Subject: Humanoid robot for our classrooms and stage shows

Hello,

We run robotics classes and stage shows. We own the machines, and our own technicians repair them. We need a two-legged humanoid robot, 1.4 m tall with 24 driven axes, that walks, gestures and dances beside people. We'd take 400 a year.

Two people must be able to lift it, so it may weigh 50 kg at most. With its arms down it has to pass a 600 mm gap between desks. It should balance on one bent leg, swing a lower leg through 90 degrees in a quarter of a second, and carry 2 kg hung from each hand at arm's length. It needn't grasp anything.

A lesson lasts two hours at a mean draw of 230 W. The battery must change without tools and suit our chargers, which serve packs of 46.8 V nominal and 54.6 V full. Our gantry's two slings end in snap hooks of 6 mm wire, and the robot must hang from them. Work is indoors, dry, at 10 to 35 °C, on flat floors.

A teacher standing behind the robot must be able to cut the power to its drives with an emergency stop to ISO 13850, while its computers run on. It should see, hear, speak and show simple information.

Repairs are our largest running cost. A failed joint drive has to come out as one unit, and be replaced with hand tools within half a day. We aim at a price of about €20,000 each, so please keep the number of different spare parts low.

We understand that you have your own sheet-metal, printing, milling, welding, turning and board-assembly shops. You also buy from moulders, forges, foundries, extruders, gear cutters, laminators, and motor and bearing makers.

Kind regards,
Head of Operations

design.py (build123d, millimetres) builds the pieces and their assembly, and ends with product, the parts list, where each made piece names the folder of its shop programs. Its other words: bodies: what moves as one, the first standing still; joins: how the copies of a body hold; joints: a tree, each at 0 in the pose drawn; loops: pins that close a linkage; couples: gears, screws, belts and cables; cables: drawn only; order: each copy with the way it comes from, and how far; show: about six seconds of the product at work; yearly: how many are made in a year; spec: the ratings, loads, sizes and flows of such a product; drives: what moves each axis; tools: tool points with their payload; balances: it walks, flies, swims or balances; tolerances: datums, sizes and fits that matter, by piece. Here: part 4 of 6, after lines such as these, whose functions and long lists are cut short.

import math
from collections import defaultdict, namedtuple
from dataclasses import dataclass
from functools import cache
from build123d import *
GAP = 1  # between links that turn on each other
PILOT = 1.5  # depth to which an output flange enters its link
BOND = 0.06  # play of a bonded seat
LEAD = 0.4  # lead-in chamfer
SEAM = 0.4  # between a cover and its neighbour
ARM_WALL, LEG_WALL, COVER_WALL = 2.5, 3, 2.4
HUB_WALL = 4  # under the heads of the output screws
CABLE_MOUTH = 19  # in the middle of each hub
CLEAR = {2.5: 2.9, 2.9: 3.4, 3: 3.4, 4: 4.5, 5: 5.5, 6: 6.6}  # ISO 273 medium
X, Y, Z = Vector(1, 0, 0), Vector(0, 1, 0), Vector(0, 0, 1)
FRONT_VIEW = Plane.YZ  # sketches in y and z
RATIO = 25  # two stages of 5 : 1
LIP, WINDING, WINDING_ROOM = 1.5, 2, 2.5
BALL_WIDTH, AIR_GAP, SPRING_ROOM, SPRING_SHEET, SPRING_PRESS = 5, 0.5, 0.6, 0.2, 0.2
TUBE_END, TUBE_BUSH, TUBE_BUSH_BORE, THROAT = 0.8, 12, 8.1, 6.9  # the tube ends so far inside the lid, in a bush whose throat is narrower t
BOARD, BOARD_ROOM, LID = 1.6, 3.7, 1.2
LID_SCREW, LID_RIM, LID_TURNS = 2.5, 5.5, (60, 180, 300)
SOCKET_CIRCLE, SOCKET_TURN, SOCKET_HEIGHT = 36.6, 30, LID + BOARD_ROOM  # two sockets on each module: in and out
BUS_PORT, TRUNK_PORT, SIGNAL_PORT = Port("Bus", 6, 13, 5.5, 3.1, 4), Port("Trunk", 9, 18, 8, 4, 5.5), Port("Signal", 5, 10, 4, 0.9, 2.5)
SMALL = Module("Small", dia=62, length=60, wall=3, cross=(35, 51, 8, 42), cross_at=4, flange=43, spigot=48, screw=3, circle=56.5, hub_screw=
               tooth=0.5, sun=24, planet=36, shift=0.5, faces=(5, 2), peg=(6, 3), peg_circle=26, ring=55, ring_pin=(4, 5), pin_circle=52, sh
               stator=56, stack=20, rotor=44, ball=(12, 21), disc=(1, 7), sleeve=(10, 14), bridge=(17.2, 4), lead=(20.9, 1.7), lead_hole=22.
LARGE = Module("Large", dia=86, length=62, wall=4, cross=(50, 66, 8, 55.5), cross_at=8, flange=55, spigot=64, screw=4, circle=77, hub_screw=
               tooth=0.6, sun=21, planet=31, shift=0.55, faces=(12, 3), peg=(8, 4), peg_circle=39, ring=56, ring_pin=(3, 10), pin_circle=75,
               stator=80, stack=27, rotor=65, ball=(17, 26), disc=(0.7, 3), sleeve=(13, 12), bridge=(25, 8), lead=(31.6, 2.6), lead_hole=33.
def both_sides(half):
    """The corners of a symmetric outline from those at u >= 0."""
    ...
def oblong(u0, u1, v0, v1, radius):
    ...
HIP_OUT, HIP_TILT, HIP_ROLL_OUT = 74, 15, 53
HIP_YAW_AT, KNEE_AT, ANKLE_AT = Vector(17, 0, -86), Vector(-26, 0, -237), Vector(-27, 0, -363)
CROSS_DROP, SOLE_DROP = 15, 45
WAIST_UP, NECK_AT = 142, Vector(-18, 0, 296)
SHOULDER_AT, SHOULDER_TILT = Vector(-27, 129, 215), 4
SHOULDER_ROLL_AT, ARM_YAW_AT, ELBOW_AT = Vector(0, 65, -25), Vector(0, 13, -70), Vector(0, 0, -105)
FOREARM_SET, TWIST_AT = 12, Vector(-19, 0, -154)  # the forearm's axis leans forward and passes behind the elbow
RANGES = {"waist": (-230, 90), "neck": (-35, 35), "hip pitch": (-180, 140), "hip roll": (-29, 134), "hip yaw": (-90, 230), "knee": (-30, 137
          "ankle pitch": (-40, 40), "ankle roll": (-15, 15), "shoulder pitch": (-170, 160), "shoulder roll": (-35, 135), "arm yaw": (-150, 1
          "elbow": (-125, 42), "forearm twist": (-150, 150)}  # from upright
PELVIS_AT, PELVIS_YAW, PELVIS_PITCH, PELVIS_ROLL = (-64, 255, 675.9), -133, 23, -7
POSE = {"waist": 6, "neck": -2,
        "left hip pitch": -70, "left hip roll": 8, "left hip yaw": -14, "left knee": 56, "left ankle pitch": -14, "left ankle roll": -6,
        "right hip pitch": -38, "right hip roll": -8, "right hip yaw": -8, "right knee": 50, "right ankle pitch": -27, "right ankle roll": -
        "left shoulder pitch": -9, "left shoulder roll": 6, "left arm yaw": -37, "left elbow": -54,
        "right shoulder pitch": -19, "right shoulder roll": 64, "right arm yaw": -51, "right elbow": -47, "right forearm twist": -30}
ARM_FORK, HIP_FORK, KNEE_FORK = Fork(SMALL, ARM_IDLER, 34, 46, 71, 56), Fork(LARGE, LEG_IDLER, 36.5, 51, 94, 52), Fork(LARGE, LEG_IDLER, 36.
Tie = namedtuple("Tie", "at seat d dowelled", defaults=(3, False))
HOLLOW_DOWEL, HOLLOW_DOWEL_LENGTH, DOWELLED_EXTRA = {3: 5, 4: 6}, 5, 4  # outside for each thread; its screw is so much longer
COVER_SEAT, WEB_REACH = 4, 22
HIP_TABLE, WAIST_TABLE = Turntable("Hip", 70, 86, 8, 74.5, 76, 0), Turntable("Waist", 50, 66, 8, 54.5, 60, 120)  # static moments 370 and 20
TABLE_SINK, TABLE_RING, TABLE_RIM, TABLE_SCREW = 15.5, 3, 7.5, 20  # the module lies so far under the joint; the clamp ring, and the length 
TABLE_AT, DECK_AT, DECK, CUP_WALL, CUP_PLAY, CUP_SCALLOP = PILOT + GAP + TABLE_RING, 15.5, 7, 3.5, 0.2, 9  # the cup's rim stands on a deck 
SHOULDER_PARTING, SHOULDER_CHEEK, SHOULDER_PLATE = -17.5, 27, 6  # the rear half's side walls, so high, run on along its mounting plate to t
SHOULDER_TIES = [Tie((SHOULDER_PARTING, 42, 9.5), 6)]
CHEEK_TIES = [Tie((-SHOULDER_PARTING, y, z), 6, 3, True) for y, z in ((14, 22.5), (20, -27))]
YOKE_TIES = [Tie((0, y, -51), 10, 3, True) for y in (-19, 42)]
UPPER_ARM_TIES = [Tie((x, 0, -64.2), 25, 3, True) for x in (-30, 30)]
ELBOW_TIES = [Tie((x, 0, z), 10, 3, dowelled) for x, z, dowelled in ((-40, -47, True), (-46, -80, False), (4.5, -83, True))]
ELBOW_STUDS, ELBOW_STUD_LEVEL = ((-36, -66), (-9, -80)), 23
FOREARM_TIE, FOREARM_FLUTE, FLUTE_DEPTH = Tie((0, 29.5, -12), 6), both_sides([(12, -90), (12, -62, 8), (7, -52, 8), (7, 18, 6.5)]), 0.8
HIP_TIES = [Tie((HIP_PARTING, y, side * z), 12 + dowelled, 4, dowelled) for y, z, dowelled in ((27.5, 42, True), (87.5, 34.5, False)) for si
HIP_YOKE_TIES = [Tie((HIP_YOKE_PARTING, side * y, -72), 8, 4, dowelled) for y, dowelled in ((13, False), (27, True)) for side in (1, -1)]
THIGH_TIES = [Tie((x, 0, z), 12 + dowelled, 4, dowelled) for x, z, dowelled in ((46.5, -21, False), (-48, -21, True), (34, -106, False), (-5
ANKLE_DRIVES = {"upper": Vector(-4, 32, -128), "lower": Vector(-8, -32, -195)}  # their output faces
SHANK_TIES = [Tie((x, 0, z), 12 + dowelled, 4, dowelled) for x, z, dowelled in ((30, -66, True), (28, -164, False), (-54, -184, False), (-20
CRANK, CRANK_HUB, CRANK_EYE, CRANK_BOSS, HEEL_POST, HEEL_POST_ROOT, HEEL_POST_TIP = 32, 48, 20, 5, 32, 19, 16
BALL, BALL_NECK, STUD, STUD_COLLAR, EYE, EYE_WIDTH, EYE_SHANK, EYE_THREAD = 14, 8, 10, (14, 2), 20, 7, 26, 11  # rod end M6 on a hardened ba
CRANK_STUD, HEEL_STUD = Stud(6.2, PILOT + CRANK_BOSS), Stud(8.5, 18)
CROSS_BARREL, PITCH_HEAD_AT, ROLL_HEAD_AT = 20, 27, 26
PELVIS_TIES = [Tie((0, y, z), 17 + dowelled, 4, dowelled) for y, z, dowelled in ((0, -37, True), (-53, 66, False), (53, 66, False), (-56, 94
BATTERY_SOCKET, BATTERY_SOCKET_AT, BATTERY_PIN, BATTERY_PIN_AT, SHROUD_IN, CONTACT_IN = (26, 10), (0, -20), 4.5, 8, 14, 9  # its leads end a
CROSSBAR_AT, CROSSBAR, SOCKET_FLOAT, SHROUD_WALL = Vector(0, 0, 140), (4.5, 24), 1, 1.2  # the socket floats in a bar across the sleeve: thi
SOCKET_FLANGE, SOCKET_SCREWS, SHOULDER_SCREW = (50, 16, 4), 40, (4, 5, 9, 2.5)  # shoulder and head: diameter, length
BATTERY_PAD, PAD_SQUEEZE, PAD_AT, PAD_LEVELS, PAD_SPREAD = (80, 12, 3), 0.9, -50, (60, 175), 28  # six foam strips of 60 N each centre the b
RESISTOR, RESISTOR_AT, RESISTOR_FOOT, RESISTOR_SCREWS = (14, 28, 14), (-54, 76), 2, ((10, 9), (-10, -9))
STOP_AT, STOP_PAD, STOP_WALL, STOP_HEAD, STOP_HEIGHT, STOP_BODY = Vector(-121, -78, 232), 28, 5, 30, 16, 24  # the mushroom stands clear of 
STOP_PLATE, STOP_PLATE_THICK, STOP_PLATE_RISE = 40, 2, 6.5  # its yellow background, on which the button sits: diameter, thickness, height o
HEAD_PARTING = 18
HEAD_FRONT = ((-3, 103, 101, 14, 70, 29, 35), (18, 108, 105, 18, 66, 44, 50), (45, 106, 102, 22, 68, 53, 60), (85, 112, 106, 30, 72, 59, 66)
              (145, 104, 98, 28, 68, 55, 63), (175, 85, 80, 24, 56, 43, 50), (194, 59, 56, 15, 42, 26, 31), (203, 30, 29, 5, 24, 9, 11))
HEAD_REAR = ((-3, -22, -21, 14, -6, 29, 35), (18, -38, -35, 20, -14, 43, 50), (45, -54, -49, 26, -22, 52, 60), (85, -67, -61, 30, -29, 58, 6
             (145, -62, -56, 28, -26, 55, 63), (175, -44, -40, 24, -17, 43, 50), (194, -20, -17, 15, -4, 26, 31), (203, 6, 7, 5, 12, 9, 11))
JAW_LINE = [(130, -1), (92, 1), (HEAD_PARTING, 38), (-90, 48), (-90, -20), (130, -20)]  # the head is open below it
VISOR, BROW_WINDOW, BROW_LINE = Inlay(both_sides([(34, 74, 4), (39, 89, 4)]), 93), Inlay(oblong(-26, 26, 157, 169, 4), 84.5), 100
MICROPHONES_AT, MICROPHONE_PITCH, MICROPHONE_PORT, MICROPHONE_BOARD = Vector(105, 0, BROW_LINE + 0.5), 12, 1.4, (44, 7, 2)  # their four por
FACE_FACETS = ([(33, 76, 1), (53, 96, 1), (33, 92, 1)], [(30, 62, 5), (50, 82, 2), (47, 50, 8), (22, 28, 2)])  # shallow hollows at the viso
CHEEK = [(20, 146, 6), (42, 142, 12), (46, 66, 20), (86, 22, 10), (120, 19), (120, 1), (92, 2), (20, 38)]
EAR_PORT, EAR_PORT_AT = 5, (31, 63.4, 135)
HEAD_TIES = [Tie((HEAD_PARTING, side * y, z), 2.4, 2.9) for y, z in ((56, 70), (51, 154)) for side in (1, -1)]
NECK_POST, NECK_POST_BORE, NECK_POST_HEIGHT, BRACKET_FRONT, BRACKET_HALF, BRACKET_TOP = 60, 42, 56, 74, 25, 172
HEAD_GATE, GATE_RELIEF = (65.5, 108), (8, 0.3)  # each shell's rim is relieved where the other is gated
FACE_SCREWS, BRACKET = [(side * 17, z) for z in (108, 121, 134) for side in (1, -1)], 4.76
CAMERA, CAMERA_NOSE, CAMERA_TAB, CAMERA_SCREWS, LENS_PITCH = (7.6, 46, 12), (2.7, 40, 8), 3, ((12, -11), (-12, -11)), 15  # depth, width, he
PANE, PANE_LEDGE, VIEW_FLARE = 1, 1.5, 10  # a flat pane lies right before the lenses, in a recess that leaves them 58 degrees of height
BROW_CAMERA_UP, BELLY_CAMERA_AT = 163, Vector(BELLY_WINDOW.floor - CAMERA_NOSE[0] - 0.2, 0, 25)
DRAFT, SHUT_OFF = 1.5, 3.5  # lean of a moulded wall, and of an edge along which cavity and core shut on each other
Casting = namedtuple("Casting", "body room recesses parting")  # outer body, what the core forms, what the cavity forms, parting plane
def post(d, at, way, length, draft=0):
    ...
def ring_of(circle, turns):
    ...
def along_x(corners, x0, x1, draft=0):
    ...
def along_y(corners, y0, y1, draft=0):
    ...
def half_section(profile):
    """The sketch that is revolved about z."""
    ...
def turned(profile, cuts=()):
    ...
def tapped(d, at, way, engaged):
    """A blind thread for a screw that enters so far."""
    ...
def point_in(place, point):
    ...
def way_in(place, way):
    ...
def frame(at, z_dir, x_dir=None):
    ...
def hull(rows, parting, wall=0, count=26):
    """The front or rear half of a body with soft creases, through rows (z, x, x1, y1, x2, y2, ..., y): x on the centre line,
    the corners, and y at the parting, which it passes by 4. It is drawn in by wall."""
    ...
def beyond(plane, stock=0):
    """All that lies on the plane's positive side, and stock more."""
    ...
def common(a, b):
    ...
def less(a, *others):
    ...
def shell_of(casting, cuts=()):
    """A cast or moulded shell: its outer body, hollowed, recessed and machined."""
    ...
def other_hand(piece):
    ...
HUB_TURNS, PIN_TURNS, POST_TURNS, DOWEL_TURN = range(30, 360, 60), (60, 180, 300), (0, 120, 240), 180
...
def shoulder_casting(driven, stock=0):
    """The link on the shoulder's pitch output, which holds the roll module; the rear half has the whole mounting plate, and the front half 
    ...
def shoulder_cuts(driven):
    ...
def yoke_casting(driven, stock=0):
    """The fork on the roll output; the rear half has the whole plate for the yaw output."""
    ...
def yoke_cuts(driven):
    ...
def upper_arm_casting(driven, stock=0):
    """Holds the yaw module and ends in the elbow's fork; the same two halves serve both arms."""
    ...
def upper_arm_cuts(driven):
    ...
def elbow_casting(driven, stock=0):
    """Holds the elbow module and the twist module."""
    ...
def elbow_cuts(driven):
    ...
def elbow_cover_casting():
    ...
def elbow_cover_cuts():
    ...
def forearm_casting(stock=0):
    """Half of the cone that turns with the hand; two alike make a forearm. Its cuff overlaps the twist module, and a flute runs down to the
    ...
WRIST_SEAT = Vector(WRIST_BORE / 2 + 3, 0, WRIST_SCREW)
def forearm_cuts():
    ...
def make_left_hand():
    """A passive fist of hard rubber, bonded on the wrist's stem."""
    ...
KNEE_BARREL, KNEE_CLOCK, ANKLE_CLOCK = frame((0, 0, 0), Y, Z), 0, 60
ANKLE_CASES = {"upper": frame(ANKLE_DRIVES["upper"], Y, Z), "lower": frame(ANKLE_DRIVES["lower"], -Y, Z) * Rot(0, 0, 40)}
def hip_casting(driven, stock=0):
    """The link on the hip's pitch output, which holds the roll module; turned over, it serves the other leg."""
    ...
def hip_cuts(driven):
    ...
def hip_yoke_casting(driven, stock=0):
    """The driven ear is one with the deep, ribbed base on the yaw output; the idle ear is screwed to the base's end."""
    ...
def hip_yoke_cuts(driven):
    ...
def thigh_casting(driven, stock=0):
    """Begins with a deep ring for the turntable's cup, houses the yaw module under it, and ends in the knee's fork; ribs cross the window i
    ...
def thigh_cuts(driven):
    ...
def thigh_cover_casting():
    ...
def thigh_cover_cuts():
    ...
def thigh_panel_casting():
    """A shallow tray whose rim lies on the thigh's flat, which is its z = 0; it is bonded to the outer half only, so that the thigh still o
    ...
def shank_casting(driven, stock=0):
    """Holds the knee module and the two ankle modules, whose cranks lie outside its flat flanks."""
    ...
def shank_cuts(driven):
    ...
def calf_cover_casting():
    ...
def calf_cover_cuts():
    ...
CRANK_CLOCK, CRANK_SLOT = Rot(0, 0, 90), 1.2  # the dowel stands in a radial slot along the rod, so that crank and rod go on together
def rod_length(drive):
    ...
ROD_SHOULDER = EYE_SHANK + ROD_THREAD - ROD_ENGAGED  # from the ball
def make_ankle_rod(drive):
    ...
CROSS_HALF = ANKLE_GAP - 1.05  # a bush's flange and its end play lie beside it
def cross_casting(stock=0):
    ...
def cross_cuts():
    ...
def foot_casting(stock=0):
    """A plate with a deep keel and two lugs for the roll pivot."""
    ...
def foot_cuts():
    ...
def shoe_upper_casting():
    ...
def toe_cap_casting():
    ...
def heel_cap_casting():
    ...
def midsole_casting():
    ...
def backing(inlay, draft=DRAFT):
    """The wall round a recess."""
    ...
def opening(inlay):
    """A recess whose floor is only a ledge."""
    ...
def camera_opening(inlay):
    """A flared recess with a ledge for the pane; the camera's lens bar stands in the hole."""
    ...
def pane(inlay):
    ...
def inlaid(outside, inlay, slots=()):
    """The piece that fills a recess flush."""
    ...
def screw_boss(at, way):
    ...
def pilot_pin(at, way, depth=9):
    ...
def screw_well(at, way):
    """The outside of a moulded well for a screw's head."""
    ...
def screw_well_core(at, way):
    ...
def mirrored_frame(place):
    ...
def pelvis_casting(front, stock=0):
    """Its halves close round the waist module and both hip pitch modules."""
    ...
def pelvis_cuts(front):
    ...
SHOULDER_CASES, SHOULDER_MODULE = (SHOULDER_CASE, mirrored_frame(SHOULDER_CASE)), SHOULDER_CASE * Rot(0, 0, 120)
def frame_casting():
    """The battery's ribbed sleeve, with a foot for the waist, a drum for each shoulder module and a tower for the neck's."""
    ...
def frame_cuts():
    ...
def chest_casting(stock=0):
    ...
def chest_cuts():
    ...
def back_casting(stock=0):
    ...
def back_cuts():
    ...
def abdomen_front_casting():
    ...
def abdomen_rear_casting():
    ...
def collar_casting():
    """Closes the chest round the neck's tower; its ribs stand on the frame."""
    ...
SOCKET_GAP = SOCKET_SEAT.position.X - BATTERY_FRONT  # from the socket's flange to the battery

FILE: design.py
def make_battery_socket():
    """A flanged shroud, which finds its place in the battery before the contacts meet; it lies above the battery's middle, so the battery mates one way up only."""
    (wide, high), (*flange, thick) = BATTERY_SOCKET, SOCKET_FLANGE
    with BuildPart() as socket:
        with BuildSketch():
            Rectangle(wide, high)
        extrude(amount=SOCKET_GAP + SHROUD_IN)
        chamfer(socket.faces().sort_by(Axis.Z)[-1].edges(), SHROUD_WALL / 2)
        with BuildSketch(Plane.XY.offset(SOCKET_GAP - 1)):
            Rectangle(wide - 2 * SHROUD_WALL, high - 2 * SHROUD_WALL)
        extrude(amount=SHROUD_IN + 1, mode=Mode.SUBTRACT)
        with BuildSketch():
            RectangleRounded(*flange, 3)
        extrude(amount=-thick)
        with BuildSketch():
            Rectangle(wide, flange[1])
        extrude(amount=-BATTERY_PIN - 2)
        for pitch, d, reach in ((2 * BATTERY_PIN_AT, BATTERY_PIN, SOCKET_GAP), (SOCKET_SCREWS, 3, 0)):
            with BuildSketch(Plane.XY.offset(-thick)):
                with GridLocations(pitch, 0, 2, 1):
                    Circle(d / 2)
            extrude(amount=thick + reach, mode=Mode.SUBTRACT)
    return socket.part


def make_battery_contact():
    root, tip = -SOCKET_FLANGE[2], SOCKET_GAP + CONTACT_IN
    return turned([(0, root), (BATTERY_PIN, root), (BATTERY_PIN, tip, 1), (0, tip)])


def make_shoulder_screw():
    """Its shoulder is tightened on the socket's flange, and leaves that loose in the bar."""
    d, length, head, high = SHOULDER_SCREW
    with BuildPart() as screw:
        revolve(half_section([(0, -SOCKET_FLANGE[2]), (3, -SOCKET_FLANGE[2], 0.3), (3, 0), (d, 0), (d, length), (head, length), (head, length + high, 0.3), (0, length + high)]), Axis.Z)
        with BuildSketch(Plane.XY.offset(length + high)):
            RegularPolygon(1, 6, major_radius=False)
        extrude(amount=-1.8, mode=Mode.SUBTRACT)
    return screw.part


def make_battery_pad():
    """At its free thickness; the ramp at its front end leads it into the sleeve."""
    with BuildPart() as pad:
        Box(*BATTERY_PAD, align=(Align.CENTER, Align.CENTER, Align.MIN))
        top = pad.faces().sort_by(Axis.Z)[-1]
        chamfer(top.edges().sort_by(Axis.X)[-1], 6, 1.5, reference=top)
    return pad.part


def make_stop_plate():
    """The yellow background of the stop button; its hub holds it clear of the back's curve."""
    bore, hub, level = 16.4, STOP_PAD - 1, STOP_PLATE_RISE - STOP_PLATE_THICK
    return turned([(bore, 0), (hub, 0), (hub, level), (STOP_PLATE, level), (STOP_PLATE, STOP_PLATE_RISE, 0.5), (bore, STOP_PLATE_RISE)])


def make_stop_button():
    return turned([(0, STOP_HEIGHT), (STOP_HEAD, STOP_HEIGHT, 3), (STOP_HEAD, STOP_HEIGHT - 7), (13, STOP_HEIGHT - 7), (13, 4), (21, 4), (21, 0), (16, 0), (16, -12), (13, -12), (13, -STOP_BODY), (0, -STOP_BODY)])


def make_braking_resistor():
    """A wound element in an aluminium case with two feet."""
    (width, length, height), low = RESISTOR, (Align.CENTER, Align.CENTER, Align.MIN)
    with BuildPart() as resistor:
        Box(width, length, height, align=low)
        with Locations(*RESISTOR_SCREWS):
            Box(8, 10, RESISTOR_FOOT, align=low)
            Cylinder(CLEAR[3] / 2, RESISTOR_FOOT, align=low, mode=Mode.SUBTRACT)
    return resistor.part


# ================================================================ head
NECK_HUB, BRACKET_SCREWS = frame((0, 0, 0), Z, X), ring_of((NECK_POST + NECK_POST_BORE) / 2, (40, 140, 220, 320))
BROW_CAMERA = frame((BRACKET_FRONT + CAMERA[0], 0, BROW_CAMERA_UP), X, Y)
NECK_POST_PROFILE = [(SMALL.flange, -PILOT, LEAD), (NECK_POST + 12, -PILOT, LEAD), (NECK_POST + 12, 3), (NECK_POST, 16), (NECK_POST, NECK_POST_HEIGHT, LEAD),
                     (NECK_POST_BORE, NECK_POST_HEIGHT, LEAD), (NECK_POST_BORE, HUB_WALL), (CABLE_MOUTH, HUB_WALL, LEAD), (CABLE_MOUTH, 0, LEAD), (SMALL.flange, 0)]


def neck_post_cuts():
    return hub_cuts(SMALL, NECK_HUB, mouth=False)[1:] + [tapped(3, p + Z * NECK_POST_HEIGHT, -Z, 6) for p in BRACKET_SCREWS]


def make_neck_post():
    return turned(NECK_POST_PROFILE, neck_post_cuts())


BRACKET_BEND, BRACKET_BACK, PLUG_SLOT = 7.5, -NECK_POST / 2, (32, 7)


def make_head_bracket():
    """An angle: its foot on the neck post, its upright behind the face."""
    foot, front = NECK_POST_HEIGHT, BRACKET_FRONT
    with BuildPart() as bracket:
        add(along_y([(BRACKET_BACK, foot), (front, foot, BRACKET_BEND + BRACKET), (front, BRACKET_TOP), (front - BRACKET, BRACKET_TOP),
                     (front - BRACKET, foot + BRACKET, BRACKET_BEND), (BRACKET_BACK, foot + BRACKET)], -BRACKET_HALF, BRACKET_HALF))
        with BuildSketch(Plane.XY.offset(foot)):
            Circle(CABLE_MOUTH / 2)
            with Locations(*BRACKET_SCREWS):
                Circle(CLEAR[3] / 2)
        extrude(amount=BRACKET, mode=Mode.SUBTRACT)
        with BuildSketch(FRONT_VIEW.offset(front)):
            with Locations((0, BROW_CAMERA_UP)):
                SlotOverall(*PLUG_SLOT)
                with Locations(*CAMERA_SCREWS):
                    Circle(1.5)
            with Locations(*FACE_SCREWS):
                Circle(CLEAR[3] / 2)
        extrude(amount=-BRACKET, mode=Mode.SUBTRACT)
    return bracket.part


def make_depth_camera():
    """It looks along z, from a bar with three lenses; a tab under its back takes two screws."""
    (depth, width, height), (nose, *bar) = CAMERA, CAMERA_NOSE
    with BuildPart() as camera:
        with BuildSketch():
            RectangleRounded(width, height, 5)
        extrude(amount=-depth)
        with BuildSketch():
            SlotOverall(*bar)
        extrude(amount=nose)
        with BuildSketch(Plane.XY.offset(-depth)):
            with Locations((0, -height / 2 - 3)):
                RectangleRounded(34, 12, 3)
            with Locations(*CAMERA_SCREWS):
                Circle(CLEAR[3] / 2, mode=Mode.SUBTRACT)
        extrude(amount=CAMERA_TAB)
        with Locations((0, 0, nose)):
            with GridLocations(LENS_PITCH, 0, 3, 1):
                Hole(3, 0.3)
    return camera.part


def make_microphone_array():
    """Each capsule listens through the board and its gasket, which lies on z = 0."""
    low, thick = (Align.CENTER, Align.CENTER, Align.MIN), MICROPHONE_BOARD[2]
    with BuildPart() as array:
        Box(*MICROPHONE_BOARD, align=low)
        with GridLocations(MICROPHONE_PITCH, 0, 4, 1):
            Box(3, 4, thick + 1.2, align=low)
            Cylinder(0.5, thick, align=low, mode=Mode.SUBTRACT)
    return array.part

def head_gate(side):
    return Vector(HEAD_PARTING, side * HEAD_GATE[0], HEAD_GATE[1])


def gate_relief(side):
    d, depth = GATE_RELIEF
    return post(d, head_gate(side) - X * depth, X, 2 * depth)


def face_casting():
    parting, spots = parting_at(X * HEAD_PARTING, X), [*(tie.at for tie in HEAD_TIES), *((BRACKET_FRONT, y, z) for y, z in FACE_SCREWS)]
    ports = [MICROPHONES_AT + Y * (k - 1.5) * MICROPHONE_PITCH for k in range(4)]
    hollow = less(hull(HEAD_FRONT, HEAD_PARTING, COVER_WALL), backing(VISOR), backing(BROW_WINDOW, VIEW_FLARE), *(screw_boss(at, X) for at in spots), *(post(4.5, at, X, 12, DRAFT) for at in ports))
    lines = [both_sides([(80, BROW_LINE), (80, BROW_LINE + 1)]), *([(hand * y, z, radius) for y, z, radius in facet] for facet in FACE_FACETS for hand in (1, -1))]
    relief = [less(along_x(line, 44, 120, 0.5), hull(HEAD_FRONT, HEAD_PARTING, FLUTE_DEPTH)) for line in lines]
    return Casting(common(hull(HEAD_FRONT, HEAD_PARTING), beyond(parting)), [hollow, along_y(JAW_LINE, -80, 80), gate_relief(-1), *(pilot_pin(at, X) for at in spots)],
                   [opening(VISOR), camera_opening(BROW_WINDOW), *relief, *(post(MICROPHONE_PORT, at, X, 12, 0.7) for at in ports)], parting)


def helmet_casting():
    parting, spots = parting_at(X * HEAD_PARTING, -X), [tie.at for tie in HEAD_TIES]
    body = less(common(hull(HEAD_REAR, HEAD_PARTING), beyond(parting)), along_y(JAW_LINE, -80, 80))
    return Casting(body, [less(hull(HEAD_REAR, HEAD_PARTING, COVER_WALL), *(screw_well(at, -X) for at in spots)), gate_relief(1)], [screw_well_core(at, -X) for at in spots], parting)


def make_visor():
    return inlaid(hull(HEAD_FRONT, HEAD_PARTING, 0.8), VISOR)


def make_brow_window():
    return pane(BROW_WINDOW)


@cache
def make_left_cheek_plate():
    """Runs from the ear down the jaw to the chin."""
    with BuildPart() as plate:
        add(common(hull(HEAD_FRONT, HEAD_PARTING, -COVER_WALL), along_y(CHEEK, SEAM / 2, 80)))
        add([hull(HEAD_FRONT, HEAD_PARTING, -BOND), along_y(oblong(25, 37, 88, 128, 5.5), 65.8, 80), post(EAR_PORT, EAR_PORT_AT, Y, 80)], mode=Mode.SUBTRACT)
    return plate.part


def make_right_cheek_plate():
    return other_hand(make_left_cheek_plate())


def make_right_hand():
    return other_hand(make_left_hand())


# ================================================================ one function a piece
@cache
def make_left_shoulder_barrel_rear():
    return shell_of(shoulder_casting(driven=True), shoulder_cuts(driven=True))


def make_right_shoulder_barrel_rear():
    return other_hand(make_left_shoulder_barrel_rear())


@cache
def make_left_shoulder_barrel_front():
    return shell_of(shoulder_casting(driven=False), shoulder_cuts(driven=False))


def make_right_shoulder_barrel_front():
    return other_hand(make_left_shoulder_barrel_front())


@cache
def make_left_shoulder_yoke_rear():
    return shell_of(yoke_casting(driven=True), yoke_cuts(driven=True))


def make_right_shoulder_yoke_rear():
    return other_hand(make_left_shoulder_yoke_rear())


@cache
def make_left_shoulder_yoke_front():
    return shell_of(yoke_casting(driven=False), yoke_cuts(driven=False))


def make_right_shoulder_yoke_front():
    return other_hand(make_left_shoulder_yoke_front())


def make_upper_arm_inner():
    return shell_of(upper_arm_casting(driven=True), upper_arm_cuts(driven=True))


def make_upper_arm_outer():
    return shell_of(upper_arm_casting(driven=False), upper_arm_cuts(driven=False))


@cache
def make_left_elbow_link_inner():
    return shell_of(elbow_casting(driven=True), elbow_cuts(driven=True))


def make_right_elbow_link_inner():
    return other_hand(make_left_elbow_link_inner())


@cache
def make_left_elbow_link_outer():
    return shell_of(elbow_casting(driven=False), elbow_cuts(driven=False))


def make_right_elbow_link_outer():
    return other_hand(make_left_elbow_link_outer())


def make_hip_barrel_front():
    return shell_of(hip_casting(driven=True), hip_cuts(driven=True))


def make_hip_barrel_rear():
    return shell_of(hip_casting(driven=False), hip_cuts(driven=False))


def make_hip_yoke_front():
    return shell_of(hip_yoke_casting(driven=True), hip_yoke_cuts(driven=True))


def make_hip_yoke_rear():
    return shell_of(hip_yoke_casting(driven=False), hip_yoke_cuts(driven=False))


@cache
def make_left_thigh_outer():
    return shell_of(thigh_casting(driven=True), thigh_cuts(driven=True))


def make_right_thigh_outer():
    return other_hand(make_left_thigh_outer())


@cache
def make_left_thigh_inner():
    return shell_of(thigh_casting(driven=False), thigh_cuts(driven=False))


def make_right_thigh_inner():
    return other_hand(make_left_thigh_inner())


@cache
def make_left_shank_outer():
    return shell_of(shank_casting(driven=True), shank_cuts(driven=True))


def make_right_shank_outer():
    return other_hand(make_left_shank_outer())


@cache
def make_left_shank_inner():
    return shell_of(shank_casting(driven=False), shank_cuts(driven=False))


def make_right_shank_inner():
    return other_hand(make_left_shank_inner())


def make_pelvis_front():
    return shell_of(pelvis_casting(front=True), pelvis_cuts(front=True))


def make_pelvis_rear():
    return shell_of(pelvis_casting(front=False), pelvis_cuts(front=False))


@cache
def make_left_elbow_cover():
    return shell_of(elbow_cover_casting(), elbow_cover_cuts())


def make_right_elbow_cover():
    return other_hand(make_left_elbow_cover())


@cache
def make_left_thigh_cover():
    return shell_of(thigh_cover_casting(), thigh_cover_cuts())


def make_right_thigh_cover():
    return other_hand(make_left_thigh_cover())


@cache
def make_left_calf_cover():
    return shell_of(calf_cover_casting(), calf_cover_cuts())


def make_right_calf_cover():
    return other_hand(make_left_calf_cover())


def make_forearm_half():
    return shell_of(forearm_casting(), forearm_cuts())


def make_ankle_cross():
    return shell_of(cross_casting(), cross_cuts())


def make_foot_plate():
    return shell_of(foot_casting(), foot_cuts())


def make_torso_frame():
    return shell_of(frame_casting(), frame_cuts())


def make_chest_shell():
    return shell_of(chest_casting(), chest_cuts())


def make_back_shell():
    return shell_of(back_casting(), back_cuts())


def make_midsole():
    return shell_of(midsole_casting())


def make_shoe_upper():
    return shell_of(shoe_upper_casting())


def make_toe_cap():
    return shell_of(toe_cap_casting())


def make_heel_cap():
    return shell_of(heel_cap_casting())


def make_thigh_panel():
    return shell_of(thigh_panel_casting())


def make_collar():
    return shell_of(collar_casting())


def make_abdomen_front():
    return shell_of(abdomen_front_casting())


def make_abdomen_rear():
    return shell_of(abdomen_rear_casting())


def make_face():
    return shell_of(face_casting())


def make_helmet():
    return shell_of(helmet_casting())


def make_arm_cap():
    return shell_of(cap_casting(ARM_FORK))


def make_hip_cap():
    return shell_of(cap_casting(HIP_FORK))


def make_knee_cap():
    return shell_of(cap_casting(KNEE_FORK))


def make_long_ankle_rod():
    return make_ankle_rod("upper")


def make_short_ankle_rod():
    return make_ankle_rod("lower")


def make_hip_turntable_cup():
    return turned(table_cup_profile(HIP_TABLE), table_cup_cuts(HIP_TABLE) + CUP_FLOOR_CUTS + CUP_DOWEL_CUTS)


def make_hip_turntable_hub():
    return slotted(table_hub_profile(HIP_TABLE), TABLE_HUB_CUTS, HUB_SLOT)


def make_hip_turntable_spacer():
    return turned(table_spacer_profile(HIP_TABLE), TABLE_SPACER_CUTS)


def make_hip_turntable_ring():
    return turned(table_ring_profile(HIP_TABLE), table_ring_cuts(HIP_TABLE))


def make_waist_turntable_cup():
    return turned(table_cup_profile(WAIST_TABLE), table_cup_cuts(WAIST_TABLE) + CUP_FLOOR_CUTS)


def make_waist_turntable_hub():
    return slotted(table_hub_profile(WAIST_TABLE), TABLE_HUB_CUTS, HUB_SLOT)


def make_waist_turntable_spacer():
    return turned(table_spacer_profile(WAIST_TABLE), TABLE_SPACER_CUTS)


def make_waist_turntable_ring():
    return turned(table_ring_profile(WAIST_TABLE), table_ring_cuts(WAIST_TABLE))


def make_small_housing():
    return make_housing(SMALL)


def make_small_output_flange():
    return slotted(flange_profile(SMALL), flange_cuts(SMALL), FLANGE_SLOT)


def make_small_cable_tube():
    return make_cable_tube(SMALL)


def make_small_rotor_shaft():
    return make_rotor_shaft(SMALL)


def make_small_bearing_shield():
    return make_bearing_shield(SMALL)


def make_small_rear_plate():
    return make_rear_plate(SMALL)


def make_small_module_lid():
    return make_module_lid(SMALL)


def make_small_driver_board():
    return make_driver_board(SMALL)


def make_large_housing():
    return make_housing(LARGE)


def make_large_bearing_retainer():
    return turned(retainer_profile(LARGE), retainer_cuts(LARGE))


def make_large_output_flange():
    return turned(flange_profile(LARGE), flange_cuts(LARGE))


def make_large_cable_tube():
    return make_cable_tube(LARGE)


def make_large_rotor_shaft():
    return make_rotor_shaft(LARGE)


def make_large_bearing_shield():
    return make_bearing_shield(LARGE)


def make_large_rear_plate():
    return make_rear_plate(LARGE)


def make_large_module_lid():
    return make_module_lid(LARGE)


def make_large_driver_board():
    return make_driver_board(LARGE)


SIDES = ("left", "right")
LINKS = {"pelvis": Pos(*PELVIS_AT) * Rot(0, 0, PELVIS_YAW) * Rot(0, PELVIS_PITCH, 0) * Rot(PELVIS_ROLL, 0, 0)}
JOINTS = {}


def hinge(side, kind, on, moves, offset, axis, tilt=(0, 0)):
    """Sets a link on the one before it; the right side is the left one mirrored."""
    hand, name = -1 if side == "right" else 1, f"{side} {kind}".strip()
    on, moves, axis, angle = on if on in LINKS else f"{side} {on}", f"{side} {moves}".strip(), axis if axis == Y else axis * hand, POSE.get(name, 0)
    LINKS[moves] = LINKS[on] * Pos(offset.X, hand * offset.Y, offset.Z) * Rot(hand * tilt[0], tilt[1], 0) * Location((0, 0, 0), axis, angle)
    JOINTS[name] = {"name": name, "type": "hinge", "on": on, "moves": moves, "at": list(LINKS[moves].position), "axis": list(way_in(LINKS[moves], axis)),
                    "range": [end - angle for end in RANGES[kind]]}


hinge("", "waist", "pelvis", "torso", Z * WAIST_UP, Z)
hinge("", "neck", "torso", "head", NECK_AT, Z)
for limb in SIDES:
    hinge(limb, "hip pitch", "pelvis", "hip", Y * HIP_OUT, Y, (-HIP_TILT, 0))
    hinge(limb, "hip roll", "hip", "hip yoke", Y * HIP_ROLL_OUT, X, (HIP_TILT, 0))
    hinge(limb, "hip yaw", "hip yoke", "thigh", HIP_YAW_AT, Z)
    hinge(limb, "knee", "thigh", "shank", KNEE_AT, Y)
    hinge(limb, "ankle pitch", "shank", "cross", ANKLE_AT, Y)
    hinge(limb, "ankle roll", "cross", "foot", -Z * CROSS_DROP, X)
    hinge(limb, "shoulder pitch", "torso", "shoulder", SHOULDER_AT, Y, (SHOULDER_TILT, 0))
    hinge(limb, "shoulder roll", "shoulder", "shoulder yoke", SHOULDER_ROLL_AT, X)
    hinge(limb, "arm yaw", "shoulder yoke", "upper arm", ARM_YAW_AT, Z)
    hinge(limb, "elbow", "upper arm", "elbow link", ELBOW_AT, Y, (0, -FOREARM_SET))
    hinge(limb, "forearm twist", "elbow link", "forearm", TWIST_AT, Z)


# ================================================================ copies, joins and order of assembly
PLACES, BODIES = defaultdict(list), defaultdict(list)
JOINS, ROTORS, COUPLES, CABLES, LINKAGE, LOOPS, MOTORS = [], [], [], [], [], [], {}
PLAIN_FLANGES = ("waist", "hip yaw", "forearm twist")  # without a dowel: they drive a coupling, or a link that is parted there
FLIP, TAPPING = Rot(180, 0, 0), "Tapping screw"
TRUNK_CABLE, BATTERY_LEAD, LEG_CABLE, ARM_CABLE, SIGNAL_CABLE = 6.4, 4.5, 4.5, 3.5, 2.5  # the trunk with its sleeve
BEND, BEND_INSIDE, LOOP_TURNS = 3, 6.25, (125, 175, 270)  # least radius in diameters; a bend begins so far inside a lid; where a slack loop lies, and where it turns into the tube
TRUNK_BEND_AT = 4.5  # under the waist joint
# Points along each lead's way, in the coordinates of the module or link that it lies in
WAYS = {
    "shoulder neck": ((3.5, 6, 1), (17, 24, 1.5), (27, 35, -19), (27.5, 38, -26.5)),
    "shoulder stub": ((-2.5, -24.5, -63.5), (-13.5, -16.5, -62.5), (-12.5, 0, -63.5)),
    "shoulder yoke": ((42, -4, -17), (38, -0.5, -31.5), (26, 3, -44), (19.5, 5.5, -48.5), (8, 10, -57.5)),
    "upper arm": ((1.5, 36.5, -71.5), (-1.5, 40.5, -78), (-4, 41.5, -86), (-3, 40.5, -93.5)),
    "elbow stub": ((-11, -3.5, -64.5), (-18, 0.5, -63), (-8.5, 28.5, -64)),
    "elbow link": ((-16.5, 24.5, -32.5), (-27.5, 20, -37.5), (-27.5, -8.5, -65), (0, -0.5, -87.5), (-17, 30, -90.5)),
    "hip barrel": ((-3, -1, 0), (-8.5, 4.5, 0.5), (-15.5, 11, -1.5), (-16, 38, -17)),
    "hip stub": ((-17.5, 37, -67.5), (-32.5, 16.5, -65.5), (-14, -3, -66.5)),
    "hip yoke": ((-29.5, -4, -3.5), (-35, 0, -15), (-31, 1.5, -34.5), (-27, 1, -48), (-15.5, 0.5, -66.5), (-2, 1, -72.5), (5.5, 1, -76)),
    "thigh": ((-39, -8, -89.5), (-43, -21, -109), (-23.5, -40, -136.5), (-25, -39.5, -166.5), (-24.5, -39, -192), (-24.5, -42, -198.5), (-25.5, -45, -226), (-28, -41, -231)),
    "knee stub": ((-10, -4.5, -69), (-32.5, 11.5, -64.5), (-24.5, 33.5, -67.5)),
    "shank": ((-24.5, -28.5, -8.5), (-13, -29, -28), (1, -26, -45.5), (1.5, -22.5, -59.5), (-4, -24, -73), (-9.5, -29.5, -91.5)),
    "calf": ((5.5, -34.5, -159), (-39.5, -38, -162), (-58, -21, -145), (-55.5, 21.5, -140), (-40.5, 35, -164.5), (-38.5, 35, -167.5)),
    "waist loop": ((6.5, 1, 39.5), (7.5, 7.5, 27.5), (3.5, 20, 20), (-11.5, 37, 20), (-45.5, 30.5, 24), (-56, 0, 22.5), (-43.5, -30.5, 24), (-14, -38, 23), (16, -37, 21),
                   (44, -27.5, 19), (57, -2, 17), (43, 20.5, 15), (17, 27, 12), (-9.5, 28.5, 12), (-42.5, 24.5, 13), (-56, -11, 13), (-27.5, -28.5, 21.5), (-8.5, -18, 21), (-1.5, -6.5, 12.5)),
    "hub to waist": ((29.5, 18.5, 62.5),),
    "hub to hip": ((36, 15, 31),),
    "hub to inertial unit": ((32, -27.5, 58.5), (-3.5, -44.5, 65.5), (-32.5, -41, 81)),
    "rear lamp": ((-47.5, 0.5, 69.5),),
    "board to neck": ((11.5, 1, 199.5), (12.5, 4, 211), (1, 16, 230.5)),
    "board to shoulder": ((12.5, 31.5, 188), (14.5, 47.5, 196.5), (6.5, 61.5, 197)),
    "board to resistor": ((8, -28, 41), (22, -37, 29), (35, -52, 45)),
    "board to stop button": ((7, -19, 191), (8.5, -48.5, 193.5), (7.5, -66.5, 183), (-9, -74, 167.5), (-44.5, -73.5, 169.5), (-73.5, -76.5, 218.5)),
    "camera to microphones": ((60, 13, 161), (48, 22, 138), (56, 32, 110), (74, 30, 100), (89, 17, 99.5)),
    "microphones to lamp": ((87.5, 0, 102.5), (77.5, 0, 92)),
    "neck": ((35, -12, 204), (16, -10, 217), (-8, -2, 218)),
}


def put(piece, body, place):
    PLACES[piece].append(place)
    BODIES[body].append(f"{piece}-{len(PLACES[piece])}")
    return BODIES[body][-1]


def step(copies, way=None, travel=80):
    copies = [copies] if isinstance(copies, str) else list(copies)
    return {"put": copies} if way is None else {"put": copies, "from": list(way), "travel": travel}


def step_along(copies, *moves):
    return {**step(copies), "path": [list(move) for move in moves]}


def group(name, steps):
    return {"group": name, "steps": steps}


Seat = namedtuple("Seat", "body place hand", defaults=(1,))  # a frame that a body carries; on the right side its y is turned round


class Link:
    """A link in its pose. Points, ways and frames are given for the left side."""

    def __init__(self, name, side=""):
        self.body, self.right = name if name in LINKS else f"{side} {name}", side == "right"
        self.place = LINKS[self.body]

    def point(self, point):
        x, y, z = point
        return point_in(self.place, (x, -y if self.right else y, z))

    def way(self, way):
        return (self.point(way) - self.place.position).normalized()

    def seat(self, place=Location()):
        return Seat(self.body, self.place * mirrored_frame(place), -1) if self.right else Seat(self.body, self.place * place)

    def put(self, piece, place=Location()):
        return put(piece, self.body, self.seat(place).place)

    def put_handed(self, piece, other=False):
        return self.put(f"{'Right' if self.right != other else 'Left'} {piece}")

    def put_turned(self, piece, turn):
        """A piece that serves the right side when it is turned over."""
        return put(piece, self.body, self.place * turn if self.right else self.place)

    def via(self, point, way):
        return via(self.seat(), point, way)

    def along(self, name):
        return along(self.seat(), name)

    def screws(self, piece, spots, out, travel=60):
        """The step that drives screws at these spots; their heads look along out."""
        return step([self.put(piece, frame(spot, out)) for spot in spots], self.way(out), travel)

    def ties(self, ties, out):
        return step([self.put(TAPPING if tie.d == 2.9 else f"Cap screw M{tie.d}x{tie.seat + tie_depth(tie)}", frame(Vector(tie.at) + out * tie.seat, out)) for tie in ties], self.way(out), 100)

    def closed(self, half, way, ties, out, tapped_half, travel=80):
        """The steps that set a parting's dowels, bring the second half this way, and screw it on."""
        dowels = [self.put(f"Hollow dowel {HOLLOW_DOWEL[tie.d]}", frame(tie.at, out)) for tie in ties if tie.dowelled]
        JOINS.extend([dowel, tapped_half, "press"] for dowel in dowels)
        return [step(dowels, self.way(way), 10), step(half, self.way(way), travel), self.ties(ties, out)]

    def bonded(self, copy, host, way, travel=40):
        JOINS.append([copy, host, "glue"])
        return step(copy, self.way(way), travel)

    def covers(self, piece, studs, level):
        return [move for side in (1, -1) for move in (step(self.put_handed(piece, side < 0), self.way(Y * side)), self.ties([Tie(spot, COVER_SEAT) for spot in stud_spots(studs, level, side)], Y * side))]

    def caps(self, piece, fork, place, ears):
        steps = []
        for turn, ear in zip((Location(), FLIP), ears):
            cap = self.put(piece, place * turn * Pos(0, 0, cap_floor(fork)))
            JOINS.append([cap, ear, "snap"])
            steps.append(step(cap, self.way(way_in(place * turn, Z)), 15))
        return steps


def case_screws(m, case):
    size = f"Sunk screw M{m.screw}x{m.wall + LIP + CASE_ENGAGED[m]:g}"
    return step([put(size, case.body, case.place * Pos(p - Z * (PILOT + GAP))) for p in ring_of(m.circle, CASE_TURNS[m])], way_in(case.place, Z), 20)


def dowelled(m, name, flange, hub, spacer=0):
    """The steps that press the dowel into an output flange or a turntable's hub while it lies alone on the anvil, and then fit the two."""
    more, out = math.ceil(spacer), way_in(hub.place, Z)
    pin = put(f"Dowel {m.dowel}x{DOWEL_LENGTH + more}", hub.body, hub.place * Pos(ring_of(m.hub_circle, [DOWEL_TURN])[0] + Z * (HUB_WALL - DOWEL_LENGTH - more)))
    JOINS.append([pin, flange, "press"])
    return [group(name, [step(flange), step(pin, out, 15 + more)]), step(f"@{name}", out, 30)]


def hub_screws(m, hub, wall=HUB_WALL, spacer=0, head="Cap"):
    """The step that screws a link to an output flange, or through a spacer of this height to a turntable's hub."""
    size = f"{head} screw M{m.hub_screw}x{(wall + math.ceil(spacer) + HUB_ENGAGED[m]) // 2 * 2}"
    return [step([put(size, hub.body, hub.place * Pos(p + Z * wall)) for p in ring_of(m.hub_circle, HUB_TURNS)], way_in(hub.place, Z), 80)]


def table_output(hub):
    """The output flange under a turntable's hub: turned the same way on both sides, because the hubs are alike."""
    return Seat(hub.body, hub.place * TABLE_OUTPUT, hub.hand)


def turntable(table, top, hub):
    """The steps that stack a turntable in its cup; top is the joint on the lower link, and hub on the upper."""
    up, level = way_in(top.place, Z), Pos(0, 0, -TABLE_AT - table.width)
    rings = [put(f"{table.name} turntable {ring} ring", seat.body, seat.place * level) for ring, seat in (("outer", top), ("inner", hub))]
    screws = [put(f"Sunk screw M3x{TABLE_SCREW}", top.body, top.place * Pos(p - Z * (PILOT + GAP))) for p in table_screws(table)]
    base, clamp, spacer = (put(f"{table.name} turntable {piece}", seat.body, seat.place) for piece, seat in (("hub", hub), ("ring", top), ("spacer", hub)))
    return [step(put("Coupling disc", hub.body, table_output(hub).place * FLANGE_SLOT), up, 30), *dowelled(SMALL, f"{hub.body} turntable hub", base, hub, HUB_TOP),
            *(step(copies, up, 30) for copies in (rings, clamp, screws, spacer))]


def idler(fork, stub, ear, stub_copy, ear_copy):
    """The step that presses the idle ear's bearing on its stub. Its outer ring finds its own place in the ear, and a weak compound sets it there."""
    level = Pos(0, 0, -2 * fork.half - PILOT - fork.idler.width)
    inner, outer = (put(f"{fork.idler.name} idler {ring} ring", seat.body, seat.place * level) for ring, seat in (("inner", stub), ("outer", ear)))
    JOINS.extend([[inner, stub_copy, "press"], [outer, ear_copy, "glue"]])
    return step([outer, inner], way_in(stub.place, -Z), 20)


def connector(port, body, place, board, plug="plug"):
    """A socket soldered in a board, and the plug that its sprung contacts hold."""
    socket, plug = put(f"{port.name} socket", body, place), put(f"{port.name} {plug}", body, place)
    JOINS.extend([[socket, board, "solder"], [plug, socket, "press"]])
    return socket, plug


def board_ports(name, ports, seat, board):
    """The group in which a board gets its sockets on the bench, and the step that fits its plugs."""
    sockets, plugs = zip(*(connector(port, seat.body, seat.place * Pos(x, y, BOARD), board) for port, x, y, way in ports.values()))
    return group(name, [step(board), step(sockets, way_in(seat.place, Z), 20)]), step(plugs, way_in(seat.place, Z), 20)


def via(seat, point, way=None):
    def handed(v):
        return Vector(v.X, seat.hand * v.Y, v.Z)

    return seat.body, point_in(seat.place, handed(Vector(point))), None if way is None else way_in(seat.place, handed(Vector(way)))


def along(seat, name):
    return [via(seat, point) for point in WAYS[name]]


def from_port(ports, seat, name):
    port, x, y, way = ports[name]
    return [via(seat, (x, y + way * port.wide / 2, BOARD + SOCKET_HEIGHT + port.high / 2), Y * way)]


def from_plug(m, case, end):
    """Where a lead leaves a module's plug 1 or -1."""
    return [via(case, point_in(SOCKETS[end], (0, end * BUS_PORT.wide / 2, -m.length - BUS_PORT.high / 2)), way_in(SOCKETS[end], Y * end))]


def into_tube(m, case, hub, d, out):
    """A lead that comes in against out bends through the bush's bell mouth, and runs up the cable tube."""
    r, lean = BEND * d, (THROAT - d) / 2
    centre = out * (r - lean) + Z * (BEND_INSIDE - m.length)
    return [*(via(case, centre - (out * v.Y + Z * v.X) * r, Z * v.Y - out * v.X) for v in ring_of(2, (0, 45, 90))), via(hub, -Z * m.shield_at, Z)]

def through_bore(m, case, hub, d, end):
    """From a module's plug once round behind its lid, in a loose loop that takes the joint's twist, and through its cable tube."""
    r, (*ring, out) = BEND * d, ring_of(2, [end * turn for turn in LOOP_TURNS])
    side, level = Z.cross(out) * end, Z * (BEND_INSIDE - m.length - r)
    centre = out * (r - (THROAT - d) / 2) - side * r
    curl = [centre.normalized(), (centre.normalized() + side).normalized()]
    return [*from_plug(m, case, end), *(via(case, level + v * (centre.length + r), Z.cross(v) * end) for v in ring),
            *(via(case, level + centre + v * r, Z.cross(v) * end) for v in curl), *into_tube(m, case, hub, d, out)]


def backward(points):
    return [(body, point, None if way is None else -way) for body, point, way in points[::-1]]


def cable(d, *points):
    """A point without a way lies on an arc through its neighbours."""
    through = []
    for k, (body, point, way) in enumerate(points):
        if way is None:
            a, b = point - points[k - 1][1], points[k + 1][1] - point
            way = a * b.dot(b) + b * a.dot(a)
        through.append([body, list(point), list(way.normalized())])
    CABLES.append({"d": d, "finish": "black rubber", "through": through})


def joint_module(m, joint, seat, hub, last):
    """The steps that build one module cold on the bench, and its two plugs. Its housing goes on the seat, its flange on the hub; the last of a limb ends the bus."""
    (case, at, hand), (output, turned_to, _) = seat, hub
    rotor, front = f"{joint} rotor", way_in(at, Z)
    rear = -front

    def fixed(piece, depth=0):
        return put(f"{m.name} {piece}", case, at * Pos(0, 0, -depth))

    def fast(piece, depth=0):
        return put(f"{m.name} {piece}", rotor, at * Pos(0, 0, -depth))

    def slow(piece, depth=0):
        return put(f"{m.name} {piece}", output, turned_to * Pos(0, 0, -depth))

    def short_screw(head, out):
        return put(f"Sunk screw M{LID_SCREW}x{SHORT_SCREW}", case, at * frame(head, out))

    housing, ring, shield, spring, stator, plate, pad, lid = map(fixed, ("housing", "ring gear", "bearing shield", "preload spring", "stator", "rear plate", "heat pad", "module lid"))
    flange, tube, carrier, output_encoder = map(slow, ("output flange", "cable tube", "planet carrier", "output encoder ring"))
    shaft, magnets, sun, rotor_encoder = map(fast, ("rotor shaft", "magnet rotor", "sun gear", "rotor encoder ring"))
    cross = fixed("output bearing outer ring", 0 if m.flanged else m.gear_at), slow("output bearing inner ring", m.gear_at)
    near, far = ((fixed("rotor bearing outer ring", depth + BALL_WIDTH), fast("rotor bearing inner ring", depth + BALL_WIDTH)) for depth in (m.front_ball_at, m.rear_ball_at))
    board, bush = fixed("driver board", m.lid_at), put("Tube bush", case, at * Pos(0, 0, -m.length))
    sockets, plugs = zip(*(connector(BUS_PORT, case, at * place * Pos(0, 0, -m.lid_at) * FLIP, board, "terminator" if last and end != hand else "plug") for end, place in SOCKETS.items()))
    lid_screws = [put(f"Sunk screw M{LID_SCREW}x10", case, at * Pos(p - Z * m.length) * FLIP) for p in ring_of(m.lid_circle, LID_TURNS)]
    carrier_screws = [put(f"Cap screw M{m.screw}x{PEG_SCREW[m]}", output, turned_to * Pos(p - Z * PEG_HEAD_AT)) for p in ring_of(m.peg_circle, POST_TURNS)]
    pins = {put("Dowel {}x{}".format(*m.ring_pin), case, at * Location(floor)): way_in(at, floor.z_dir) for floor in keyways(m)}
    nose, pinned = [], [step(pin, out, 15) for pin, out in pins.items()]
    if not m.flanged:
        nose = [step(fixed("bearing retainer"), front, 20)]
        JOINS.append([cross[0], housing, "press"])
    JOINS.extend([a, b, "press"] for a, b in ((cross[1], flange), (carrier, flange), (sun, shaft), (near[1], shaft), (far[1], shaft), (bush, lid), *((pin, housing) for pin in pins)))
    JOINS.extend([a, b, "glue"] for a, b in ((tube, flange), (ring, housing), (shield, ring if m.nested else housing), (stator, housing), (magnets, shaft), (far[0], plate), (pad, plate), (rotor_encoder, shaft), (output_encoder, tube)))
    for start, end in phase_leads(m):
        cable(m.lead[1], via(seat, start, end - start), via(seat, end, end - start))
    ROTORS.append({"name": rotor, "type": "hinge", "on": case, "moves": rotor, "at": list(at.position), "axis": JOINTS[joint]["axis"]})
    COUPLES.append({"follows": rotor, "drive": joint, "ratio": RATIO if JOINTS[joint]["on"] == case else -RATIO, "between": [sun, carrier], "unit": True})
    MOTORS[joint] = [stator, magnets]
    flange_steps = [step(flange, front)] if joint.endswith(PLAIN_FLANGES) else dowelled(m, f"{joint} flange", flange, hub)
    return [step(housing), *pinned * m.nested, step(cross, front), *flange_steps, *nose, step([short_screw(p, Z) for p in retainer_screws(m)], front, 20),
            step(tube, rear), step([ring, carrier], rear), step(carrier_screws, front), *pinned * (not m.nested),
            step(shield, rear), step(spring, rear), step(stator, rear),
            group(rotor, [step(shaft), step(near, front, 20), step(sun, front, 30), step(magnets, rear, 30), step(far, rear, 20)]), step(f"@{rotor}", rear),
            step(plate, rear), *(step(short_screw(head, out), way_in(at, out), 15) for head, out in plate_screws(m)),
            step([rotor_encoder, pad], rear), group(f"{joint} driver", [step(board), step(sockets, rear, 20)]), step(f"@{joint} driver", rear), step(output_encoder, rear),
            group(f"{joint} lid", [step(lid), step(bush, front, 10)]), step(f"@{joint} lid", rear), step(lid_screws, rear)], plugs


def fitted(m, joint, seat, hub, *moves, last=False, plugged=False, table=None):
    """The steps that build a module, lay it in its link and plug it in; plugged: where there is no room behind it, the plugs go on before it is laid in; table: it is first screwed into this turntable's cup."""
    (bench, plugs), name, rear = joint_module(m, joint, seat, hub, last), f"{joint} module", way_in(seat.place, -Z)
    if table:
        cup = put(f"{table.name} turntable cup", seat.body, seat.place * Rot(0, 0, -table.clock) * UNDER_TABLE.inverse())
        if table is HIP_TABLE:
            pin = put(f"Dowel {m.dowel}x{DOWEL_LENGTH}", seat.body, seat.place * Pos(CUP_DOWEL - Z * (PILOT + GAP + DOWEL_LENGTH)))
            JOINS.append([pin, cup, "press"])
            bench.append(group(f"{joint} cup", [step(cup), step(pin, rear, 15)]))
            cup = f"@{joint} cup"
        bench += [step(cup, -rear, 30), case_screws(m, seat)]
    if plugged:
        return [group(name, [*bench, step(plugs, rear, 20)]), step_along(f"@{name}", *moves)]
    return [group(name, bench), step_along(f"@{name}", *moves), step_along(plugs, rear * SOCKET_HEIGHT, moves[-1])]


def arm_steps(side):
    """An arm is built from the elbow link up, and hung on its shoulder barrel."""
    shoulder, yoke, upper, elbow, forearm = (Link(name, side) for name in ("shoulder", "shoulder yoke", "upper arm", "elbow link", "forearm"))
    pitch_case, pitch_hub = Link("torso", side).seat(SHOULDER_MODULE), shoulder.seat(PITCH_HUB)
    roll_case, roll_hub = shoulder.seat(output_of(ARM_FORK, SHOULDER_BARREL, SHOULDER_CLOCK)), yoke.seat(output_of(ARM_FORK, YOKE_FORK))
    yaw_case, yaw_hub = upper.seat(ARM_YAW_CASE), yoke.seat(YOKE_HUB)
    elbow_case, elbow_hub = elbow.seat(output_of(ARM_FORK, ELBOW_BARREL, ELBOW_CLOCK)), upper.seat(output_of(ARM_FORK, ELBOW_FORK))
    twist_case, twist_hub = elbow.seat(TWIST_CASE), forearm.seat(FOREARM_HALVES[0] * TWIST_HUB)
    barrels = [shoulder.put_handed(f"shoulder barrel {half}") for half in ("rear", "front")]
    yokes = [yoke.put_handed(f"shoulder yoke {half}") for half in ("rear", "front")]
    uppers = [upper.put_turned(f"Upper arm {half}", Rot(0, 0, 180)) for half in ("inner", "outer")]
    elbows = [elbow.put_handed(f"elbow link {half}") for half in ("inner", "outer")]
    halves = [forearm.put("Forearm half", turn) for turn in FOREARM_HALVES]
    forearm_ties, wrist_screws = ([step(put(piece, forearm.body, forearm.seat(turn).place * frame(spot, X)), forearm.way(way_in(turn, X)), 40) for turn in FOREARM_HALVES]
                                  for piece, spot in (("Cap screw M3x12", Vector(FOREARM_TIE.at) + X * FOREARM_TIE.seat), ("Cap screw M3x8", WRIST_SEAT)))
    stem = forearm.put("Wrist stem", FOREARM_HALVES[0])
    cable(ARM_CABLE, *through_bore(SMALL, pitch_case, pitch_hub, ARM_CABLE, 1), *shoulder.along("shoulder neck"), *backward(from_plug(SMALL, roll_case, 1)))
    cable(ARM_CABLE, *from_plug(SMALL, roll_case, -1), *along(roll_case, "shoulder stub"), *yoke.along("shoulder yoke"), *backward(through_bore(SMALL, yaw_case, yaw_hub, ARM_CABLE, 1)))
    cable(ARM_CABLE, *from_plug(SMALL, yaw_case, -1), *upper.along("upper arm"), *along(elbow_case, "elbow stub"), *backward(from_plug(SMALL, elbow_case, 1)))
    cable(ARM_CABLE, *from_plug(SMALL, elbow_case, -1), *elbow.along("elbow link"), *backward(from_plug(SMALL, twist_case, 1)))
    arm = group(f"{side} arm", [
        step(elbows[0]), *fitted(SMALL, f"{side} elbow", elbow_case, elbow_hub, elbow.way(Y) * 80), case_screws(SMALL, elbow_case),
        *fitted(SMALL, f"{side} forearm twist", twist_case, twist_hub, elbow.way(Y) * 80, last=True), *elbow.closed(elbows[1], Y, ELBOW_TIES, -Y, elbows[1]), case_screws(SMALL, twist_case),
        *elbow.covers("elbow cover", ELBOW_STUDS, ELBOW_STUD_LEVEL),
        step(halves[0], forearm.way(Y)), step(halves[1], forearm.way(-Y)), *forearm_ties, *hub_screws(SMALL, twist_hub),
        step(stem, forearm.way(-Z)), *wrist_screws, forearm.bonded(forearm.put_handed("hand"), stem, -Z),
        idler(ARM_FORK, elbow_case, elbow_hub, elbows[1], uppers[1]), step(uppers[0], upper.way(-Y)), *hub_screws(SMALL, elbow_hub),
        *fitted(SMALL, f"{side} arm yaw", yaw_case, yaw_hub, upper.way(Y) * 80, plugged=True), *upper.closed(uppers[1], Y, UPPER_ARM_TIES, -Y, uppers[1]), case_screws(SMALL, yaw_case),
        *upper.caps("Arm cap", ARM_FORK, ELBOW_FORK, uppers), step(yokes[0], yoke.way(Z)), *hub_screws(SMALL, yaw_hub)])
    return [step(barrels[0], shoulder.way(Y)), *hub_screws(SMALL, pitch_hub, wall=SHOULDER_PLATE), *fitted(SMALL, f"{side} shoulder roll", roll_case, roll_hub, shoulder.way(X) * 150),
            case_screws(SMALL, roll_case), *shoulder.closed(barrels[1], X, CHEEK_TIES, X, barrels[0], 150), shoulder.ties(SHOULDER_TIES, -X), idler(ARM_FORK, roll_case, roll_hub, barrels[1], yokes[1]),
            arm, step_along(f"@{side} arm", yoke.way(-X) * 10, yoke.way(Y) * 400), *hub_screws(SMALL, roll_hub), *yoke.closed(yokes[1], X, YOKE_TIES, -X, yokes[1]),
            *yoke.caps("Arm cap", ARM_FORK, YOKE_FORK, yokes)]


def ankle_drive(side, drive):
    shank, foot, hand = Link("shank", side), Link("foot", side), math.copysign(1, ANKLE_DRIVES[drive].Y)
    crank, rod, case = f"{side} {drive} crank", f"{side} {drive} rod", shank.seat(ANKLE_CASES[drive] * Rot(0, 0, hand * ANKLE_CLOCK))
    heel, out = foot.point((-CRANK, hand * (HEEL_POST + HEEL_STUD.out), CROSS_DROP)), shank.way(Y * hand)
    low, high = -1.3, 1.3
    for _ in range(40):  # the crank's angle at which the rod fits
        turn = (low + high) / 2
        arm = shank.way((-math.cos(turn), 0, math.sin(turn)))
        ball = case.place.position + arm * CRANK + out * (CRANK_BOSS + CRANK_STUD.out)
        low, high = (turn, high) if (ball - heel).length < rod_length(drive) else (low, turn)
    lever, up = frame(case.place.position, out, arm), (ball - heel).normalized()
    hub = Seat(crank, lever * CRANK_CLOCK)
    JOINTS[crank] = {"name": crank, "type": "hinge", "on": shank.body, "moves": crank, "at": list(case.place.position), "axis": list(way_in(shank.place, Y))}
    LINKAGE.append({"name": rod, "type": "ball", "on": crank, "moves": rod, "at": list(ball), "axis": list(out), "range": {"tilt": [-22, 22], "lean": [-22, 22], "turn": [-90, 90]}})
    LOOPS.append({"between": [rod, foot.body], "type": "ball", "at": list(heel), "axis": list(foot.way(Y * hand))})
    bar = put("Long ankle rod" if drive == "upper" else "Short ankle rod", rod, frame(heel + up * ROD_SHOULDER, up))
    nuts = [step(put("Jam nut", rod, frame(at - up * way * EYE_SHANK, up * -way, out.cross(up))), up * way, 20) for at, way in ((ball, 1), (heel, -1))]
    eyes = [put("Rod end eye", rod, frame(at, up * way, out.cross(up))) for at, way in ((ball, 1), (heel, -1))]
    studs = [put("Rod end stud", crank, frame(ball, out)), put("Long rod end stud", foot.body, frame(heel, foot.way(Y * hand)))]
    whole_rod = group(rod, [step(bar), *nuts, step([eyes[0], studs[0]], up, 20), step([eyes[1], studs[1]], -up, 20), step(put("Ankle crank", crank, lever), -out, 20)])
    return case, hub, [whole_rod, step(f"@{rod}", foot.way(Y * hand), 40), *hub_screws(SMALL, hub, head="Sunk")]


def foot_group(side):
    cross, foot = Link("cross", side), Link("foot", side)
    block_copy, plate, midsole, steps = cross.put("Ankle cross"), foot.put("Foot plate"), foot.put("Midsole"), []
    for centre, out in ((Vector(), Y), (Vector(), -Y), (-Z * CROSS_DROP, X), (-Z * CROSS_DROP, -X)):
        bush = cross.put("Ankle bush", frame(centre + out * CROSS_HALF, out))
        JOINS.append([bush, block_copy, "press"])
        steps.append(step(bush, cross.way(out), 20))
    shoe = [foot.bonded(midsole, plate, -Z), *(foot.bonded(foot.put(piece), midsole, way, 200) for piece, way in (("Outsole", -Z), ("Shoe upper", X), ("Toe cap", X), ("Heel cap", -X)))]
    return group(f"{side} foot", [step(block_copy), *steps, step(plate, foot.way(-Z)), foot.screws("Ankle pivot", [X * ROLL_HEAD_AT], X, 120), *shoe])
